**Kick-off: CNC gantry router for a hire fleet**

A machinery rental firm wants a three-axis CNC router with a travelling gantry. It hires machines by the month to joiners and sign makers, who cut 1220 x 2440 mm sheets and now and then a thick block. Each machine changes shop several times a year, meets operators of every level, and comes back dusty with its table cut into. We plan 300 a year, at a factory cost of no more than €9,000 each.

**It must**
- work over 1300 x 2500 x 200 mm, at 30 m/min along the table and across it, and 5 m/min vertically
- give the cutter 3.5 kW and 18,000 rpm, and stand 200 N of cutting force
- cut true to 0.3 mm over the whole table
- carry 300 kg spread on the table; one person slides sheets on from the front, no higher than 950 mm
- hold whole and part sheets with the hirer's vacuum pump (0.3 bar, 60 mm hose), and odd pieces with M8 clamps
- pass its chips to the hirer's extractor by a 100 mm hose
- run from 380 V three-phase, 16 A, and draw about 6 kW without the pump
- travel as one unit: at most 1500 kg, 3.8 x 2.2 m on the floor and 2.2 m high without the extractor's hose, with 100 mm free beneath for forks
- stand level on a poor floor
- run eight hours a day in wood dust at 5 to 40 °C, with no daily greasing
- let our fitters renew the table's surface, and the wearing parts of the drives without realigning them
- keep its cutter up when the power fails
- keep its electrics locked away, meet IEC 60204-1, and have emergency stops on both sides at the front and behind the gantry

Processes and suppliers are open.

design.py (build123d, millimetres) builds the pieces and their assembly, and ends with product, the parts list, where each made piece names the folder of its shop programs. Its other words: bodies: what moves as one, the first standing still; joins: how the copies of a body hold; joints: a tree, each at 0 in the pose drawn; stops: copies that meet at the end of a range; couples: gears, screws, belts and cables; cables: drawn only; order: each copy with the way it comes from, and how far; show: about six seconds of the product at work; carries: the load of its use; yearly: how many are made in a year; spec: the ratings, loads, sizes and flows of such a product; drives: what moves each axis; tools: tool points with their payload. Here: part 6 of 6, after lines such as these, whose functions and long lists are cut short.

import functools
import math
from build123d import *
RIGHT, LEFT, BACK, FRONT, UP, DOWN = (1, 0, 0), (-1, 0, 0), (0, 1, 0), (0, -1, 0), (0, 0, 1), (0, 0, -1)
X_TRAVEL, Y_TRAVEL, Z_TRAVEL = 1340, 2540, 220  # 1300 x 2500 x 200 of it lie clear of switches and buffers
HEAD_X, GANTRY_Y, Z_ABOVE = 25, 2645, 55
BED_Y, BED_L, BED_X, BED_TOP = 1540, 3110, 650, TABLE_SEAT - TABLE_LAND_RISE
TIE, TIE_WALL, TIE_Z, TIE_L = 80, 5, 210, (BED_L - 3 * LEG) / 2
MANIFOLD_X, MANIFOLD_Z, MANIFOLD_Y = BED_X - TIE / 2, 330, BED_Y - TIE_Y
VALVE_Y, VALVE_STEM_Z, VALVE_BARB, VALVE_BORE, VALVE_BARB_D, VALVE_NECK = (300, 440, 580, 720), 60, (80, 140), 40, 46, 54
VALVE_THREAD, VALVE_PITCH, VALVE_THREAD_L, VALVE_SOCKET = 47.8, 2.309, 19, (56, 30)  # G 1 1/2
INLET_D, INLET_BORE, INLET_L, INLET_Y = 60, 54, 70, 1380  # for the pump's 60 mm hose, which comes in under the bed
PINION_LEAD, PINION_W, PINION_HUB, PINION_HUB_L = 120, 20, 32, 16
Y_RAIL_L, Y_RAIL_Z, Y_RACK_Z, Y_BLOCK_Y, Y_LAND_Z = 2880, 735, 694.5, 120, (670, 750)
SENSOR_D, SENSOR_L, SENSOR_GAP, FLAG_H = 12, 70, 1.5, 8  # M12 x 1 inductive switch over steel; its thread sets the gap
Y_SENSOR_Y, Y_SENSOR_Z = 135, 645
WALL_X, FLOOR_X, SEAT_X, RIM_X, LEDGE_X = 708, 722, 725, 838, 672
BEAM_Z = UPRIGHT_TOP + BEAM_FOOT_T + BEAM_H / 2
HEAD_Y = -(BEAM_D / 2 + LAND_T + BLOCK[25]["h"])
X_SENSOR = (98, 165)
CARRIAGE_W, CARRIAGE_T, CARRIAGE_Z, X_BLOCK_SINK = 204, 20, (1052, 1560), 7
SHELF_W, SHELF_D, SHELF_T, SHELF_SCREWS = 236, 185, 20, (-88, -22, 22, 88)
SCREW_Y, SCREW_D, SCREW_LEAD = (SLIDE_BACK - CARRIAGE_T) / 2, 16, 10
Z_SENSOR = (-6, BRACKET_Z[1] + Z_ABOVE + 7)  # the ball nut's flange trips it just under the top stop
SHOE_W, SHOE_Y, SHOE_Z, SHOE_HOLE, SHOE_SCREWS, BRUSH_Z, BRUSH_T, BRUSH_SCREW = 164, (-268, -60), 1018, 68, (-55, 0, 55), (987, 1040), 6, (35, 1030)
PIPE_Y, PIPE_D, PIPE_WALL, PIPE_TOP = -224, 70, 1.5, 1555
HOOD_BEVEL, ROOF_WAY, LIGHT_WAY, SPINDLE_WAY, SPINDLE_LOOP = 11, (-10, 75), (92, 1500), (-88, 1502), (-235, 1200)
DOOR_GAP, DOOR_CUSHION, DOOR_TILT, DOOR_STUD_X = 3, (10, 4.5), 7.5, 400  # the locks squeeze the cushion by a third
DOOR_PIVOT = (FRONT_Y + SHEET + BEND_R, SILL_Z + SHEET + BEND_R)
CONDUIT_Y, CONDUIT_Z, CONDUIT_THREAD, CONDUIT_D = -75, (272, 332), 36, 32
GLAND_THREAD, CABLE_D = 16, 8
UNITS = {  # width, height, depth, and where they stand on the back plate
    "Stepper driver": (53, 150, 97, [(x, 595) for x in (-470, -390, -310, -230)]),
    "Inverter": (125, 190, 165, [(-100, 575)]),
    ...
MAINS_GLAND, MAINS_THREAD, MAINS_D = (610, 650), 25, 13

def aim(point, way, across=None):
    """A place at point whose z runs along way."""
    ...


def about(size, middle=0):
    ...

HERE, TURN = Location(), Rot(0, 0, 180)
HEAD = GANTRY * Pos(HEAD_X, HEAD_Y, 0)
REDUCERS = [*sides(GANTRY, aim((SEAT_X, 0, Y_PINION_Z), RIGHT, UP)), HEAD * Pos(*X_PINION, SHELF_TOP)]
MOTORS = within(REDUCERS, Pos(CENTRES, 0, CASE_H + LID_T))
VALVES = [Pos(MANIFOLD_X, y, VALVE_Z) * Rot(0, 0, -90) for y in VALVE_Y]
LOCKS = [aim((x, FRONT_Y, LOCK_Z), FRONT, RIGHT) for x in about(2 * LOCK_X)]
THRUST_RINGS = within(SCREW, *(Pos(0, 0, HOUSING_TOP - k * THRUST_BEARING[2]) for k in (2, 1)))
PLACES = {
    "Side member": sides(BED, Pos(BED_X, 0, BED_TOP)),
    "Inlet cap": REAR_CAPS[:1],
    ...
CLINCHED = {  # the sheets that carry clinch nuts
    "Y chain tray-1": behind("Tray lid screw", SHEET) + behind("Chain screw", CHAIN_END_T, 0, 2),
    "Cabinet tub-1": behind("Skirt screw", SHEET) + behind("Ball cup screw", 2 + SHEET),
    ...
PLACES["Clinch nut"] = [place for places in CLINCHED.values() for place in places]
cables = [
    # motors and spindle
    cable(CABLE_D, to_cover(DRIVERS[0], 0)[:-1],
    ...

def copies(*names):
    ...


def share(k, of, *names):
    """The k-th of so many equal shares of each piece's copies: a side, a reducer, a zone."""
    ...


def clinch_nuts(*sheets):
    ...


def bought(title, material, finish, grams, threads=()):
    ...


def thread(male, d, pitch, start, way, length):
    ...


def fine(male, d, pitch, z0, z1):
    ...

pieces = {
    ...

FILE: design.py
    "Conduit nut": bought("lock nut M36 x 1.5", "PA6", "black plastic", 5, fine(False, CONDUIT_THREAD, 1.5, 0, 6)),
    "Cable gland": bought("cable gland M16 x 1.5", "PA6", "black plastic", 9, fine(True, GLAND_THREAD, 1.5, 0, -10)),
    "Cable clip": bought("rubber-lined P-clip DIN 3016, 8 x 9", "steel", "zinc steel", 3),
    "Gland nut": bought("lock nut M16 x 1.5", "PA6", "black plastic", 1, fine(False, GLAND_THREAD, 1.5, 0, 5)),
    "Mains gland": bought("cable gland M25 x 1.5", "PA6", "black plastic", 20, fine(True, MAINS_THREAD, 1.5, 0, -10)),
    "Mains gland nut": bought("lock nut M25 x 1.5", "PA6", "black plastic", 3, fine(False, MAINS_THREAD, 1.5, 0, 6)),
    "Fan": bought("fan 120 x 38, 24 V 6 W", "PBT", "black plastic", 300),
    "Fan filter": bought("filter guard for 120 mm fan", "ABS", "black plastic", 45),
    "Pendant": bought("handheld DSP control pendant with USB port, 5 V", "ABS", "#23282a plastic", 340),
    "Pendant magnet": bought("rubber-coated neodymium magnet 43 x 6, 85 N", "magnet", "black rubber", 30),
    "Mains inlet": bought("panel inlet connector CEE 16 A 380 V, 5 poles", "PA6", "red plastic", 160),
    "Stepper driver": bought("stepper driver, 80 V AC, 7.2 A, with ready output", "aluminium", "black paint", 600),
    "Inverter": bought("spindle inverter 4 kW 380 V 9 A, with brake chopper and safe torque off", "ABS", "dark grey plastic", 2600),
    "Transformer": bought("toroidal transformer 380 V to 70 V, 2000 VA, with thermal cut-out", "copper", "#b9b39f plastic", 13500),
    "Transformer breaker": bought("circuit breaker, two poles, 6 A, curve D", "PA6", "white plastic", 240),
    "Inrush limiter": bought("inrush current limiter 380 V 16 A, 10 ohm with bypass relay", "PA6", "light grey plastic", 150),
    "Contactor": bought("contactor 18 A, three poles, auxiliary and mirror contact, coil 24 V with varistor", "PA6", "light grey plastic", 480),
    "Mains filter": bought("three-phase mains filter 380 V 16 A", "steel", "zinc steel", 800),
    "Breaker": bought("circuit breaker, four poles, 16 A", "PA6", "white plastic", 480),
    "Motion controller": bought("DSP motion controller interface, three axes and a second Y output, 24 V 10 W", "steel", "#2d4f86 paint", 450),
    "Power supply": bought("power supply 230 V to 24 V, 150 W", "aluminium", "aluminium", 480),
    "Driver fuses": bought("fuse terminal block, four fuses 8 A slow, 250 V", "PA6", "grey plastic", 160),
    "Safety relay": bought("safety relay 24 V 3 W, two channels, monitored reset, instant and delayed contacts", "PA6", "#e2b400 plastic", 320),
    "Braking resistor": bought("braking resistor 150 ohm in aluminium case", "aluminium", "aluminium", 480),
    "Earth bar": bought("earth terminal bar, twelve ways", "brass", "brass", 120),
    "Junction box": bought("terminal box for sensors, four M12 sockets", "PA6", "black plastic", 90),
    "Home switch": bought("inductive proximity sensor M12, 24 V, 4 mm", "brass", "nickel", 45, fine(True, SENSOR_D, 1, 0, SENSOR_L)),
    "Switch nut": bought("sensor nut M12 x 1", "brass", "nickel", 4, fine(False, SENSOR_D, 1, 0, 4)),
    "Oil pump": bought("automatic guideway oil pump 0.5 l, 24 V 10 W", "PC", "#c9b36a plastic", 900),
    "Oil distributor": bought("oil distributor with six metering valves for 4 mm tube", "aluminium", "aluminium", 70),
    "Y chain end": bought("end bracket of cable chain 30 x 100", "PA6", "black plastic", 70),
    "X chain end": bought("end bracket of cable chain 30 x 75", "PA6", "black plastic", 60),
}
pieces["Upright"]["threads"] = [thread(False, SENSOR_D, 1, (WALL_X, y, Y_SENSOR_Z), RIGHT, FLOOR_X - WALL_X) for y in about(2 * Y_SENSOR_Y)]
pieces["Shelf"]["threads"] = [thread(False, SENSOR_D, 1, (*X_SENSOR, 0), DOWN, SHELF_T)]
pieces["Carriage plate"]["threads"] = [thread(False, SENSOR_D, 1, (Z_SENSOR[0], 0, Z_SENSOR[1]), FRONT, CARRIAGE_T),
                                       thread(False, GLAND_THREAD, 1.5, (SPINDLE_WAY[0], 0, SPINDLE_WAY[1]), FRONT, CARRIAGE_T)]

DRIVE_NAMES = ("right y", "left y", "x")
REDUCER_CASE = ("Reducer housing", "Reducer lid", "Lid screw", "Lid dowel", "Seat dowel", "Reducer washer", "Reducer bolt", "Shaft bearing outer", "Belt",
                "Axis motor", "Motor screw", "Motor nut", "Jack block", "Jack block screw", "Jack screw")
OILING, EARTHING = ("Oil distributor", "Distributor screw"), ("Frame earth washer", "Frame earth screw")


def listed(first, last):
    """The pieces from first to last in PLACES."""
    names = list(PLACES)
    return names[names.index(first):names.index(last) + 1]


bodies = {
    "bed": ["Side member-1"],
    "gantry": [*copies(*listed("Y block", "Oil pump screw")), *(c for k in (0, 1) for c in share(k, 3, *REDUCER_CASE)),
               *share(0, 2, "Junction box", "Junction screw", "Home switch", "Switch nut", "X chain end", *EARTHING), "Grommet-1",
               *share(0, 3, *OILING), *share(1, 2, "Stop button"), *share(3, 4, "Button nut"),
               "Y chain end-2", *share(1, 4, "Chain screw"), *share(2, 4, "Chain screw"),
               *clinch_nuts(*copies("Right cheek", "Left cheek", "Drive guard", "X chain tray"))],
    "carriage": [*copies(*listed("X block", "Thrust bearing outer"), "Tail bearing outer", "Retainer", "Retainer screw", "Stop ring",
                         *listed("Z motor plate", "Z motor"), *listed("Right head side", "Collar clip")), "Hose clip-1",
                 *share(2, 3, *REDUCER_CASE),
                 *share(1, 2, "Junction box", "Junction screw", "Home switch", "Switch nut", "X chain end", *EARTHING),
                 *copies("Grommet")[1:], *share(1, 3, *OILING),
                 *copies("Cable gland")[1:], *share(3, 4, "Chain screw"), *clinch_nuts(*copies("Right head side", "Left head side"))],
    "slide": [*copies(*listed("Z block", "Spindle bolt"), *listed("Shoe plate", "Brush nut")), "Hose clip-2", *share(2, 3, *OILING)],
    "spindle": copies("Spindle shaft", "Collet", "Collet nut", "Cutter"),
    "z screw": copies("Ball screw", "Thrust bearing inner", "Tail bearing inner", "Bearing spacer", "Screw locknut", "Coupling", "Z rotor"),
    **{f"{name} pinion": share(k, 3, "Pinion shaft", "Pinion", "Key", "Large pulley", "Shaft bearing inner")
       for k, name in enumerate(DRIVE_NAMES)},
    **{f"{name} motor": share(k, 3, "Axis rotor", "Small pulley", "Pulley set screw") for k, name in enumerate(DRIVE_NAMES)},
    **{f"valve {k + 1}": [handle] for k, handle in enumerate(copies("Valve handle"))},
    "door": [*copies("Door", "Door stay", "Lock", "Lock nut"), "Earth stud-2", "Earth washer-4", "Earth nut-2"],
    **{f"lock {k + 1}": [cam] for k, cam in enumerate(copies("Lock cam"))},
}


def joined(how, firsts, seconds):
    """Joins each of firsts to its share of seconds."""
    return [[firsts[k * len(firsts) // len(seconds)], second, how] for k, second in enumerate(seconds)]


RIGHT_LEGS, LEFT_LEGS = ["Front leg-1", "Leg-1", "Leg-2"], ["Front leg-2", "Leg-3", "Leg-4"]
joins = [
    # MIG fillet welds; bed and beam are stress-relieved before they are machined
    *(j for side, legs in zip(copies("Side member"), (RIGHT_LEGS, LEFT_LEGS))
      for j in joined("weld", [side], [*copies("Cross member", "Rear cross member"), *legs]) + joined("weld", legs, copies("Cross tie"))),
    *joined("weld", copies("Side member"), copies("Y land")), *joined("weld", copies("Side member"), copies("Inlet cap", "Side member cap")),
    *joined("weld", RIGHT_LEGS + LEFT_LEGS[::-1], copies("Foot plate")),
    *([tie, leg, "weld"] for tie, pair in zip(copies("Long tie"), (RIGHT_LEGS[:2], RIGHT_LEGS[1:], LEFT_LEGS[1:], LEFT_LEGS[:2])) for leg in pair),
    *joined("weld", ["Manifold-1"], [*RIGHT_LEGS[:2], *copies("Vacuum inlet", "Valve socket")]),
    *([member, land, "weld"] for half in (0, 1) for member in copies("Cross member")[3 * half:3 * half + 4]
      for land in share(half, 2, "Table land", "Slot land")),
    *joined("weld", ["Long tie-4", "Long tie-3", "Long tie-3"], copies("Tray arm")),
    *joined("weld", ["Beam-1"], copies("Diaphragm", "Beam foot", "X rail land", "X rack land")),
    # TIG seams, ground flush; 309L filler at the stainless collar
    *joined("weld", ["Cabinet tub-1"], copies("Right cabinet side", "Left cabinet side")), ["Hood-1", "Hood side-2", "weld"],
    *joined("weld", ["Door-1"], copies("Door stay")),
    *joined("weld", ["Hose bracket-1"], copies("Hose collar", "Hose spigot", "Bracket arm")), ["Shoe plate-1", "Dust pipe-1", "weld"],
    # self-clinching parts, dowels, bearing rings, and the foam cord in its groove
    *(join for sheet in CLINCHED for join in joined("press", [sheet], clinch_nuts(sheet))),
    *joined("press", ["Cabinet tub-1"], copies("Back plate standoff")), *joined("press", ["Cabinet tub-1", "Door-1", "Cap-1", "Skirt-1"], copies("Earth stud")),
    *joined("press", ["Back plate-1"], copies("Board standoff")),
    *joined("press", copies("White strip"), copies("Strip stud")), *joined("press", copies("White panel"), copies("Panel standoff")),
    *joined("press", copies("Upright"), copies("Beam dowel")), *joined("press", copies("Reducer housing"), copies("Lid dowel")),
    *joined("press", copies("Upright"), copies("Seat dowel")[:4]), *joined("press", ["Shelf-1"], copies("Seat dowel")[4:]),
    *joined("press", copies("Pinion shaft"), copies("Shaft bearing inner")),
    *joined("press", copies("Reducer housing"), copies("Shaft bearing outer")[::2]),  # into the warmed housing
    *(join for hub in ("Large pulley", "Pinion") for join in joined("press", copies("Pinion shaft"), copies(hub))),  # warmed, and shrunk on
    *joined("press", ["Carriage plate-1"], copies("Carriage dowel")), *joined("press", ["Z plate-1"], copies("Slide dowel")),
    *(join for axis in "XY" for join in joined("press", copies(f"{axis} rail"), copies(f"{axis} rail cap"))),
    *joined("press", copies("Bracket arm"), copies("Arm plug")),
    *(join for cord in ("Gasket cord", "Slot cord") for join in joined("press", copies("Vacuum plate"), copies(cord))),
    ["Ball screw-1", "Tail bearing inner-1", "press"],
    *joined("clamp", ["Coupling-1"], ["Ball screw-1", "Z rotor-1"]),
    ["Collet-1", "Cutter-1", "clamp"],
    *joined("clamp", ["Hose spigot-1", "Dust pipe-1", "Hose collar-1"], copies("Hose clip", "Collar clip")),  # the hose's wall lies between clip and tube
    # acrylic foam tape, and contact cement under the rubber rings
    *joined("glue", ["Skirt-1"], copies("Front light bar")), ["Head front-1", "Head light bar-1", "glue"],
    *joined("glue", copies("Front light bar", "Head light bar"), copies("Front diffuser", "Head diffuser")),
    *joined("glue", ["Thrust housing-1", "Tail support-1"], copies("Stop ring")),
    ["Cap-1", "Door cushion-1", "glue"],
    *joined("glue", ["Pendant-1"], copies("Pendant magnet")), *joined("magnet", ["Right cabinet side-1"], copies("Pendant magnet")),
    *joined("glue", ["Shoe plate-1"], copies("Shoe magnet")), *joined("magnet", ["Dust shoe-1"], copies("Shoe magnet")),
]

X_RANGE = [-X_TRAVEL / 2 - HEAD_X, X_TRAVEL / 2 - HEAD_X]
Y_RANGE = [BED_Y - Y_TRAVEL / 2 - GANTRY_Y, BED_Y + Y_TRAVEL / 2 - GANTRY_Y]
Z_RANGE = [Z_ABOVE - Z_TRAVEL, Z_ABOVE]
DRIVE_ON, DRIVE_AXIS, DRIVE_SLIDE, DRIVE_RACK = ("gantry", "gantry", "carriage"), (RIGHT, RIGHT, UP), ("y", "y", "x"), ("Y rack-1", "Y rack-2",
        "X rack-1")


def hinge(name, on, place, axis, **more):
    return {"name": name, "type": "hinge", "on": on, "moves": name, "at": list(place.position), "axis": axis, **more}


joints = [
    {"name": "y", "type": "slide", "on": "bed", "moves": "gantry", "at": [0, GANTRY_Y, Y_RAIL_Z], "axis": BACK, "range": Y_RANGE},
    {"name": "x", "type": "slide", "on": "gantry", "moves": "carriage", "at": [HEAD_X, GANTRY_Y + HEAD_Y, BEAM_Z], "axis": RIGHT, "range": X_RANGE},
    {"name": "z", "type": "slide", "on": "carriage", "moves": "slide", "at": list(PLACES["Ball nut"][0].position), "axis": UP, "range": Z_RANGE},
    hinge("spindle", "slide", PLACES["Spindle"][0], DOWN),
    hinge("z screw", "carriage", THRUST_RINGS[1], UP),
    *(hinge(f"{name} pinion", on, place, axis) for name, on, place, axis in zip(DRIVE_NAMES, DRIVE_ON, REDUCERS, DRIVE_AXIS)),
    *(hinge(f"{name} motor", on, place, axis) for name, on, place, axis in zip(DRIVE_NAMES, DRIVE_ON, MOTORS, DRIVE_AXIS)),
    *(hinge(f"valve {k + 1}", "bed", place, RIGHT, range=[0, 90], holds_by=[f"Zone valve-{k + 1}", f"Valve handle-{k + 1}"])
      for k, place in enumerate(PLACES["Valve handle"])),
    *(hinge(f"lock {k + 1}", "door", place, BACK, range=[0, 90], holds_by=[f"Lock-{k + 1}", f"Lock cam-{k + 1}"]) for k, place in enumerate(LOCKS)),
    # the door rolls out on its lower bend until its stays catch, and is then lifted off
    hinge("door", "bed", Pos(0, *DOOR_PIVOT), RIGHT, range=[0, DOOR_TILT], after={"lock 1": 90, "lock 2": 90},
          lifts_off=True, holds_by="hand"),
]

couples = [
    *({"follows": f"{name} pinion", "drive": slide, "ratio": 360 / PINION_LEAD, "between": [f"Pinion-{k + 1}", rack], "unit": True}
      for k, (name, slide, rack) in enumerate(zip(DRIVE_NAMES, DRIVE_SLIDE, DRIVE_RACK))),
    *({"follows": f"{name} motor", "drive": f"{name} pinion", "between": [f"Small pulley-{k + 1}", f"Large pulley-{k + 1}"], "belt": f"Belt-{k + 1}"}
      for k, name in enumerate(DRIVE_NAMES)),
    {"follows": "z screw", "drive": "z", "ratio": -360 / SCREW_LEAD, "between": ["Ball screw-1", "Ball nut-1"], "unit": True},
]


def fit(names, way=None, travel=120, frame=HERE):
    """Steps that bring copies in from way (as frame turns it), or else each along its own z; those from one way go in together."""
    steps = {}
    for copy in names:
        name, _, number = copy.rpartition("-")
        out = (frame * aim((0, 0, 0), way) if way else PLACES[name][int(number) - 1]).z_axis.direction if name in PLACES else (frame * aim((0, 0, 0), way)).z_axis.direction
        steps.setdefault(tuple(round(v, 6) + 0 for v in out), []).append(copy)
    return [{"put": some, "from": list(out), "travel": travel} for out, some in steps.items()]


def each(*names, travel=120):
    """One piece after the other, all its copies along their own z."""
    return [step for name in names for step in fit(copies(name), travel=travel)]


def bench(name, first, *steps):
    return [{"group": name, "steps": [{"put": first}, *(step for some in steps for step in some)]}]


def with_nuts(sheet, way):
    """A sheet gets its clinch nuts at the press before it goes on."""
    return bench(sheet.lower(), [sheet], fit(clinch_nuts(sheet), travel=10)) + fit([f"@{sheet.lower()}"], way, 300)


def reducer_steps(k):
    part, frame, name = functools.partial(share, k, 3), REDUCERS[k], f"{DRIVE_NAMES[k]} reducer"
    outer, inner = part("Shaft bearing outer"), part("Shaft bearing inner")
    return [
        *bench(f"{name} shaft", part("Pinion shaft"), fit(part("Key")[1:], RIGHT, 30, frame), fit(part("Large pulley"), UP, 60, frame),
               fit([outer[0], inner[0]], DOWN, 100, frame), fit([outer[1], inner[1]], UP, 30, frame)),
        *bench(f"{name} motor", part("Axis motor", "Axis rotor"), fit(part("Small pulley"), DOWN, 50, frame),
               fit(part("Pulley set screw"), travel=50)),
        *bench(f"{name} lid", part("Reducer lid"), fit([f"@{name} motor"], UP, 80, frame), fit(part("Motor nut"), travel=40),
               fit(part("Motor screw"), travel=200), fit(part("Jack block")), fit(part("Jack block screw")), fit(part("Jack screw"), travel=40)),
        # the belt lies on the large pulley's flange; once the lid is on, the jack screw tensions it
        *bench(name, part("Reducer housing"), fit(part("Lid dowel")), fit([f"@{name} shaft"], UP, 140, frame), fit(part("Belt")),
               fit([f"@{name} lid"], UP, 80, frame), fit(part("Lid screw"), travel=200),
               fit(part("Key")[:1], RIGHT, 30, frame), fit(part("Pinion"), DOWN, 60, frame)),
        *fit([f"@{name}"], UP, 300, frame), *fit(part("Reducer washer")), *fit(part("Reducer bolt")),
        *fit(part("Seat dowel")),  # once the mesh is set
    ]


def beam_bolt_step(bolt, x, y, _):
    """The inner bolts come along under the ledge, the outer ones through the upright's open side."""
    aside = [0, math.copysign(300, y - GANTRY_Y), 0] if abs(x) < WALL_X else [math.copysign(150, x), 0, 0]
    return {"put": [bolt], "path": [[0, 0, -45], aside]}


SIDE_WAYS = (RIGHT, LEFT)

order = [
    # the bed is welded, machined and painted
    {"put": ["Side member-1"]}, *fit(copies("Cross member", "Rear cross member"), LEFT), *fit(["Side member-2"], LEFT),
    *each("Inlet cap", "Side member cap"), *fit(copies("Front leg", "Leg"), DOWN),
    *fit(["Manifold-1"], RIGHT, 200), *each("Vacuum inlet", "Valve socket", travel=80), *fit(copies("Cross tie", "Long tie"), DOWN, 200),
    *fit(copies("Tray arm"), DOWN), *fit(copies("Foot plate"), DOWN),
    *(step for land in copies("Y land", "Table land", "Slot land") for step in fit([land])),
    *bench("beam", ["Beam-1"], *(fit([plate], travel=200) for plate in copies("Diaphragm")), fit(copies("Beam foot"), DOWN),
           each("X rail land", "X rack land"), each("X rail", "X rail screw", "X rail cap", "X rack", "X rack screw", "X flag screw")),
    *(step for k in range(6) for step in bench(f"foot {k + 1}", [f"Foot-{k + 1}"], fit([f"Foot nut-{k + 1}"], UP)) + fit([f"@foot {k + 1}"], DOWN)),
    *each("Y rail", "Y rail screw", "Y rail cap", "Y rack", "Y rack screw", "Y flag screw"),
    *fit(["Y block-1", "Y block-4"], FRONT, 3000), *fit(["Y block-2", "Y block-3"], BACK, 600),
    # vacuum lines and table
    *({"put": share(k, 4, "Zone valve", "Valve handle"), "path": [[0, 0, VALVE_THREAD_L + 3], [200, 0, 0]]} for k in range(4)),
    *fit(copies("Zone collector"), DOWN),
    *each("Collector screw"),
    *(step for plate in copies("Vacuum plate") for step in fit([plate])),
    *each("Table washer", "Table screw", "Vacuum port", "T-slot strip", "T-slot screw", "Gasket cord", "Slot cord",
          "Side guard", "Edge strip", "Guard screw", "Rear deck", "Deck screw"),
    # cabinet and cladding
    *bench("cabinet", ["Cabinet tub-1"], fit(["Right cabinet side-1"], RIGHT), fit(["Left cabinet side-1"], LEFT),
           fit([*copies("Back plate standoff"), "Earth stud-1"], BACK),
           fit(clinch_nuts("Cabinet tub-1", *copies("Right cabinet side", "Left cabinet side")), travel=10), fit(["Earth washer-3"]),
           fit(["Earth nut-1"]),
           each("Mains gland", "Mains gland nut", "Fan", "Fan filter", "Fan screw", "Push button", "Light button"), fit(share(0, 2, "Stop button")),
           fit(["Main switch-1"], LEFT), fit(copies("Button nut")[:6]), each("Switch knob"),
           fit(["Cable gland-1"]), fit(["Gland nut-1"]), fit(share(0, 2, "Conduit gland")),
           [{"put": share(0, 2, "Conduit nut"), "path": [[100, 0, 0], [0, 0, 80], [0, -400, 0]]}]),
    *fit(["@cabinet"], FRONT, 300), *each("Cabinet washer", "Cabinet bolt", "Mains inlet", "Inlet screw", travel=300),
    *bench("back plate", ["Back plate-1"], fit(copies("Board standoff"), BACK), fit(clinch_nuts("Back plate-1"), travel=10),
           each(*UNITS, "Earth bar", "Unit screw", "Relay board", "Board screw", travel=200), fit(copies("Earth washer")[:2]), each("Earth screw")),
    *fit(["@back plate"], FRONT, 400), *each("Back plate screw", travel=300),
    *bench("skirt", ["Skirt-1"], fit(clinch_nuts("Skirt-1"), travel=10), fit(["Earth stud-4"], UP), fit(["Earth washer-6"], travel=20),
           fit(["Earth nut-4"], travel=20), each("Door pin"), fit(copies("Front light bar"), BACK),
           each("Front diffuser")), *fit(["@skirt"], FRONT), *each("Skirt screw"),
    *bench("door", ["Door-1"], fit(copies("Door stay"), BACK), fit(["Earth stud-2"], DOWN), fit(["Earth washer-4"]), fit(["Earth nut-2"]),
           each("Lock", "Lock nut"), fit(copies("Lock cam"), BACK)), {"put": ["@door"], "path": [[0, 0, 16], [0, -120, 0]]},
    *bench("cap", ["Cap-1"], fit(clinch_nuts("Cap-1"), travel=10), fit(["Earth stud-3"], FRONT, 40), fit(["Earth washer-5"]), fit(["Earth nut-3"]),
           fit(["Door cushion-1"], FRONT, 40)), *fit(["@cap"], UP, 200), *each("Cap screw"),
    *(step for k in range(5) for step in fit(share(k, 5, "Ball cup", "Loading ball"))), *each("Ball cup screw", travel=200),
    *bench("pendant", ["Pendant-1"], fit(copies("Pendant magnet"), LEFT, 20)), *fit(["@pendant"], RIGHT),
    *fit(["Right cladding-1", "Rear cladding-1"], RIGHT), *fit(["Left cladding-1", "Rear cladding-2"], LEFT), *each("Cladding screw"),
    # gantry
    *(step for k, way in enumerate(SIDE_WAYS) for step in fit(share(k, 2, "Upright"), way, 250)), *each("Y block screw", travel=160),
    *each("Beam dowel"), *fit(["@beam"], UP, 200),
    *(beam_bolt_step(bolt, *place.position) for bolt, place in zip(copies("Beam bolt"), PLACES["Beam bolt"])),
    *each("Y buffer block", "Y buffer screw", "Y buffer", travel=60), *reducer_steps(0), *reducer_steps(1),
    # carriage and Z axis
    *fit(["X block-1", "X block-3"], LEFT, 1000), *fit(["X block-2", "X block-4"], RIGHT, 1000),
    *each("X buffer block", "X buffer screw", "X buffer"),
    *bench("carriage", ["Carriage plate-1"], each("Carriage dowel", "Striker", "Striker screw"), fit(["Shelf-1"], BACK), each("Shelf screw")),
    *fit(["@carriage"], FRONT, 300), *each("X block screw", "Riser", "Z rail", "Z rail screw"),
    *fit(["Z block-1", "Z block-3"], UP, 400), *fit(["Z block-2", "Z block-4"], UP, 300),
    *bench("screw", ["Ball screw-1", "Ball nut-1"], fit(["Nut bracket-1"], DOWN, 300), each("Ball nut screw"), fit(["Stop ring-1"], UP),
           fit(["Thrust housing-1"], UP),
           *(fit(share(k, 2, "Thrust bearing outer", "Thrust bearing inner")) for k in (0, 1)), fit(["Retainer-1"]),
           fit(share(0, 2, "Retainer screw")), each("Bearing spacer", "Screw locknut", "Coupling"),
           fit(["Stop ring-2"], DOWN), fit(["Tail support-1"], DOWN), fit(copies("Tail bearing outer", "Tail bearing inner"), DOWN),
           fit(["Retainer-2"]), fit(share(1, 2, "Retainer screw"))),
    *fit(["@screw"], FRONT), *each("Support screw"), *bench("z motor plate", ["Z motor plate-1"], each("Hose post", "Post screw")),
    *fit(["@z motor plate"], UP), *each("Z motor plate screw"),
    *fit(copies("Z motor", "Z rotor")), *each("Z motor screw", travel=200),
    *bench("z plate", ["Z plate-1"], each("Slide dowel")),
    *fit(["@z plate"], FRONT), *each("Z block screw", "Nut bracket screw"), *fit(copies("Spindle", "Spindle shaft"), FRONT), *each("Spindle bolt"),
    *(step for copy in copies("Collet", "Collet nut", "Cutter") for step in fit([copy], DOWN)),
    *bench("shoe plate", ["Shoe plate-1"], each("Dust pipe", "Shoe magnet"), fit(["Hose clip-2"])),
    {"put": ["@shoe plate"], "path": [[0, 0, -110], [0, -300, 0]]}, *each("Shoe screw"),
    *reducer_steps(2), *fit(["Cable gland-2"], travel=200), *fit(copies("Home switch")[:3]), *fit(copies("Switch nut")[:3]),
    {"put": ["Home switch-4"], "path": [[0, 25, 0], [0, 0, 200]]}, {"put": ["Switch nut-4"], "path": [[0, 52, 0], [0, 0, 200]]},
    *each("Junction box", "Junction screw", "Oil pump", "Oil pump screw"),
    {"put": ["Oil distributor-2"], "path": [[0, 10, 0], [0, 0, 120]]},
    *fit(["Oil distributor-1", "Oil distributor-3"], travel=25), *each(*OILING[1:], *EARTHING, travel=25),
    # covers of head and gantry
    *(step for k, (side, way) in enumerate(zip(("Right", "Left"), SIDE_WAYS)) for step in
      bench(f"{side} head side", share(k, 2, "White panel"), fit(share(k, 2, "Panel standoff"), way),
            with_nuts(f"{side} head side-1", SIDE_WAYS[1 - k]),
            *(fit(share(k, 2, name)) for name in ("Panel screw", "Cable clip", "Cable clip screw"))) + fit([f"@{side} head side"], way)),
    # the leads are threaded through the clips before the head's front goes on
    *each("Head side washer", "Head side screw"), *bench("head front", ["Head front-1"], fit(["Head light bar-1"], BACK), each("Head diffuser")),
    *fit(["@head front"], FRONT, 300), *each("Head front washer", "Head front screw"),
    *bench("hood", ["Hood-1"], fit(["Hood side-2"], LEFT)),
    *fit(["@hood"], UP, 700), *fit(["Chain arm-1"], BACK), *each("Chain arm screw"),
    # the head is wired and tried through the hood's open right side
    *fit(["Hood side-1"], RIGHT), *each("Hood washer", "Hood screw"),
    *bench("hose bracket", ["Hose bracket-1"], fit(copies("Bracket arm"), UP), each("Hose collar", "Hose spigot", "Collar clip", "Arm plug"),
           fit(["Hose clip-1"], DOWN)),
    *fit(["@hose bracket"], UP, 200), *each("Hose bracket screw"),
    *with_nuts("X chain tray-1", UP)[:1], {"put": ["@x chain tray-1"], "path": [[0, 0, 25], [0, 300, 0]]},
    *each("X tray washer", "X tray screw"), *fit(["Drive guard-1"], RIGHT), *with_nuts("Drive guard-2", LEFT),
    *each("Drive guard washer", "Drive guard screw"),
    *fit(["Flare strip-1", "Flare strip-4"], FRONT), *fit(["Flare strip-2", "Flare strip-3"], BACK), *each("Flare screw", travel=60),
    *(step for k, cheek in enumerate(("Right cheek-1", "Left cheek-1")) for step in
      bench(f"cheek {k + 1}", share(k, 2, "White strip"), fit(share(k, 2, "Strip stud"), FRONT), fit([cheek], BACK),
            fit(clinch_nuts(cheek), travel=10), fit(share(k, 2, "Strip nut"))) + fit([f"@cheek {k + 1}"], FRONT)),
    *with_nuts("Right cheek-2", BACK), *with_nuts("Left cheek-2", BACK), *each("Cheek washer", "Cheek screw"),
    *fit(share(1, 2, "Stop button")), *fit(share(3, 4, "Button nut"), travel=60),
    *(step for k, way in enumerate(SIDE_WAYS) for step in fit(share(k, 2, "Cover lid"), way, 200)), *each("Cover lid washer", "Cover lid screw"),
    *each("Grommet", travel=20), *fit(["Wide grommet-1"], DOWN, 20),
    # chain trays and chains
    *with_nuts("Y chain tray-1", UP), *each("Y tray washer", "Y tray screw", "Y chain end", "X chain end", "Chain screw"),
    *bench("tray lid", ["Tray lid-1"], fit(share(1, 2, "Conduit gland")), fit(share(1, 2, "Conduit nut"))), *fit(["@tray lid"], UP),
    *each("Tray lid screw", travel=20),
    # the shoe goes on last, by hand
    *bench("shoe", ["Dust shoe-1"], fit(["Brush-1"], DOWN), each("Brush screw"), each("Brush nut", travel=30)), *fit(["@shoe"], DOWN, 90),
]

product = {
    "name": "CNC router 1325",
    "yearly": 300,
    "pieces": pieces,
    "bodies": bodies,
    "joins": joins,
    "joints": joints,
    "stops": [{"joint": joint, "at": at, "between": pair} for joint, ends, pairs in (
        ("y", Y_RANGE, (["Upright-1", "Y buffer-1"], ["Upright-1", "Y buffer-2"])),
        ("x", X_RANGE, (["Striker-1", "X buffer-1"], ["Striker-1", "X buffer-2"])),
        ("z", Z_RANGE, (["Ball nut-1", "Stop ring-2"], ["Ball nut-1", "Stop ring-1"]))) for at, pair in zip(ends, pairs)]
    + [{"joint": "door", "at": DOOR_TILT, "between": ["Door stay-1", "Right cabinet side-1"]}],
    "couples": couples,
    "drives": [  # rated: what a motor gives at full speed (3 N m on X and Y, 2.7 on Z); peak: its holding torque; both less a tenth for the gearing
        {"joint": "y", "by": ["Axis motor-1", "Axis rotor-1"], "rated": 1100, "peak": 3200, "speed": 500},  # Axis motor-2 gives half of this
        {"joint": "x", "by": ["Axis motor-3", "Axis rotor-3"], "rated": 550, "peak": 1600, "speed": 500},
        {"joint": "z", "by": ["Z motor-1", "Z rotor-1"], "rated": 1500, "peak": 2500, "speed": 83, "brake": True},
        {"joint": "spindle", "by": ["Spindle-1", "Spindle shaft-1"], "rated": 1.9, "peak": 2.8, "speed": 108000},
    ],
    "tools": [{"on": "Cutter-1", "at": list(PLACES["Cutter"][0].position), "payload_kg": 20}],
    "carries": [{"on": copies("Vacuum plate"), "newtons": 3000}],
    "cables": cables,
    "order": order,
    "show": [
        {"light": True, "seconds": 0.3},
        {"move": {"y": -1300, "x": -520}, "seconds": 1.6},
        {"move": {"z": -140, "spindle": 720}, "seconds": 0.6},
        {"move": {"x": 300, "spindle": 2160}, "seconds": 1.1, "steady": True},
        {"move": {"y": -700, "spindle": 3240}, "seconds": 0.8, "steady": True},
        {"move": {"x": -520, "spindle": 4680}, "seconds": 1.1, "steady": True},
        {"move": {"z": 0, "spindle": 5040}, "seconds": 0.5},
        {"move": {"x": 0, "y": 0}, "seconds": 1},
    ],
    "spec": {
        "grams": 1340000,
        "volts": 380,
        "watts": 6000,
        "flows": [
            {"of": "air", "in": list((HEAD * Pos(0, PIPE_Y, BRUSH_Z[0] + 4)).position), "out": list((HEAD * Pos(0, PIPE_Y, PIPE_TOP - 4)).position),
             "bore": 60},
            *({"of": "air", "bar": 0.3, "in": list((valve * Pos(0, 4 - VALVE_BARB[0], VALVE_BARB[1])).position),
               "out": [MANIFOLD_X - TIE / 2 - INLET_L + 4, INLET_Y, MANIFOLD_Z], "bore": 36} for valve in VALVES),
        ],
    },
}
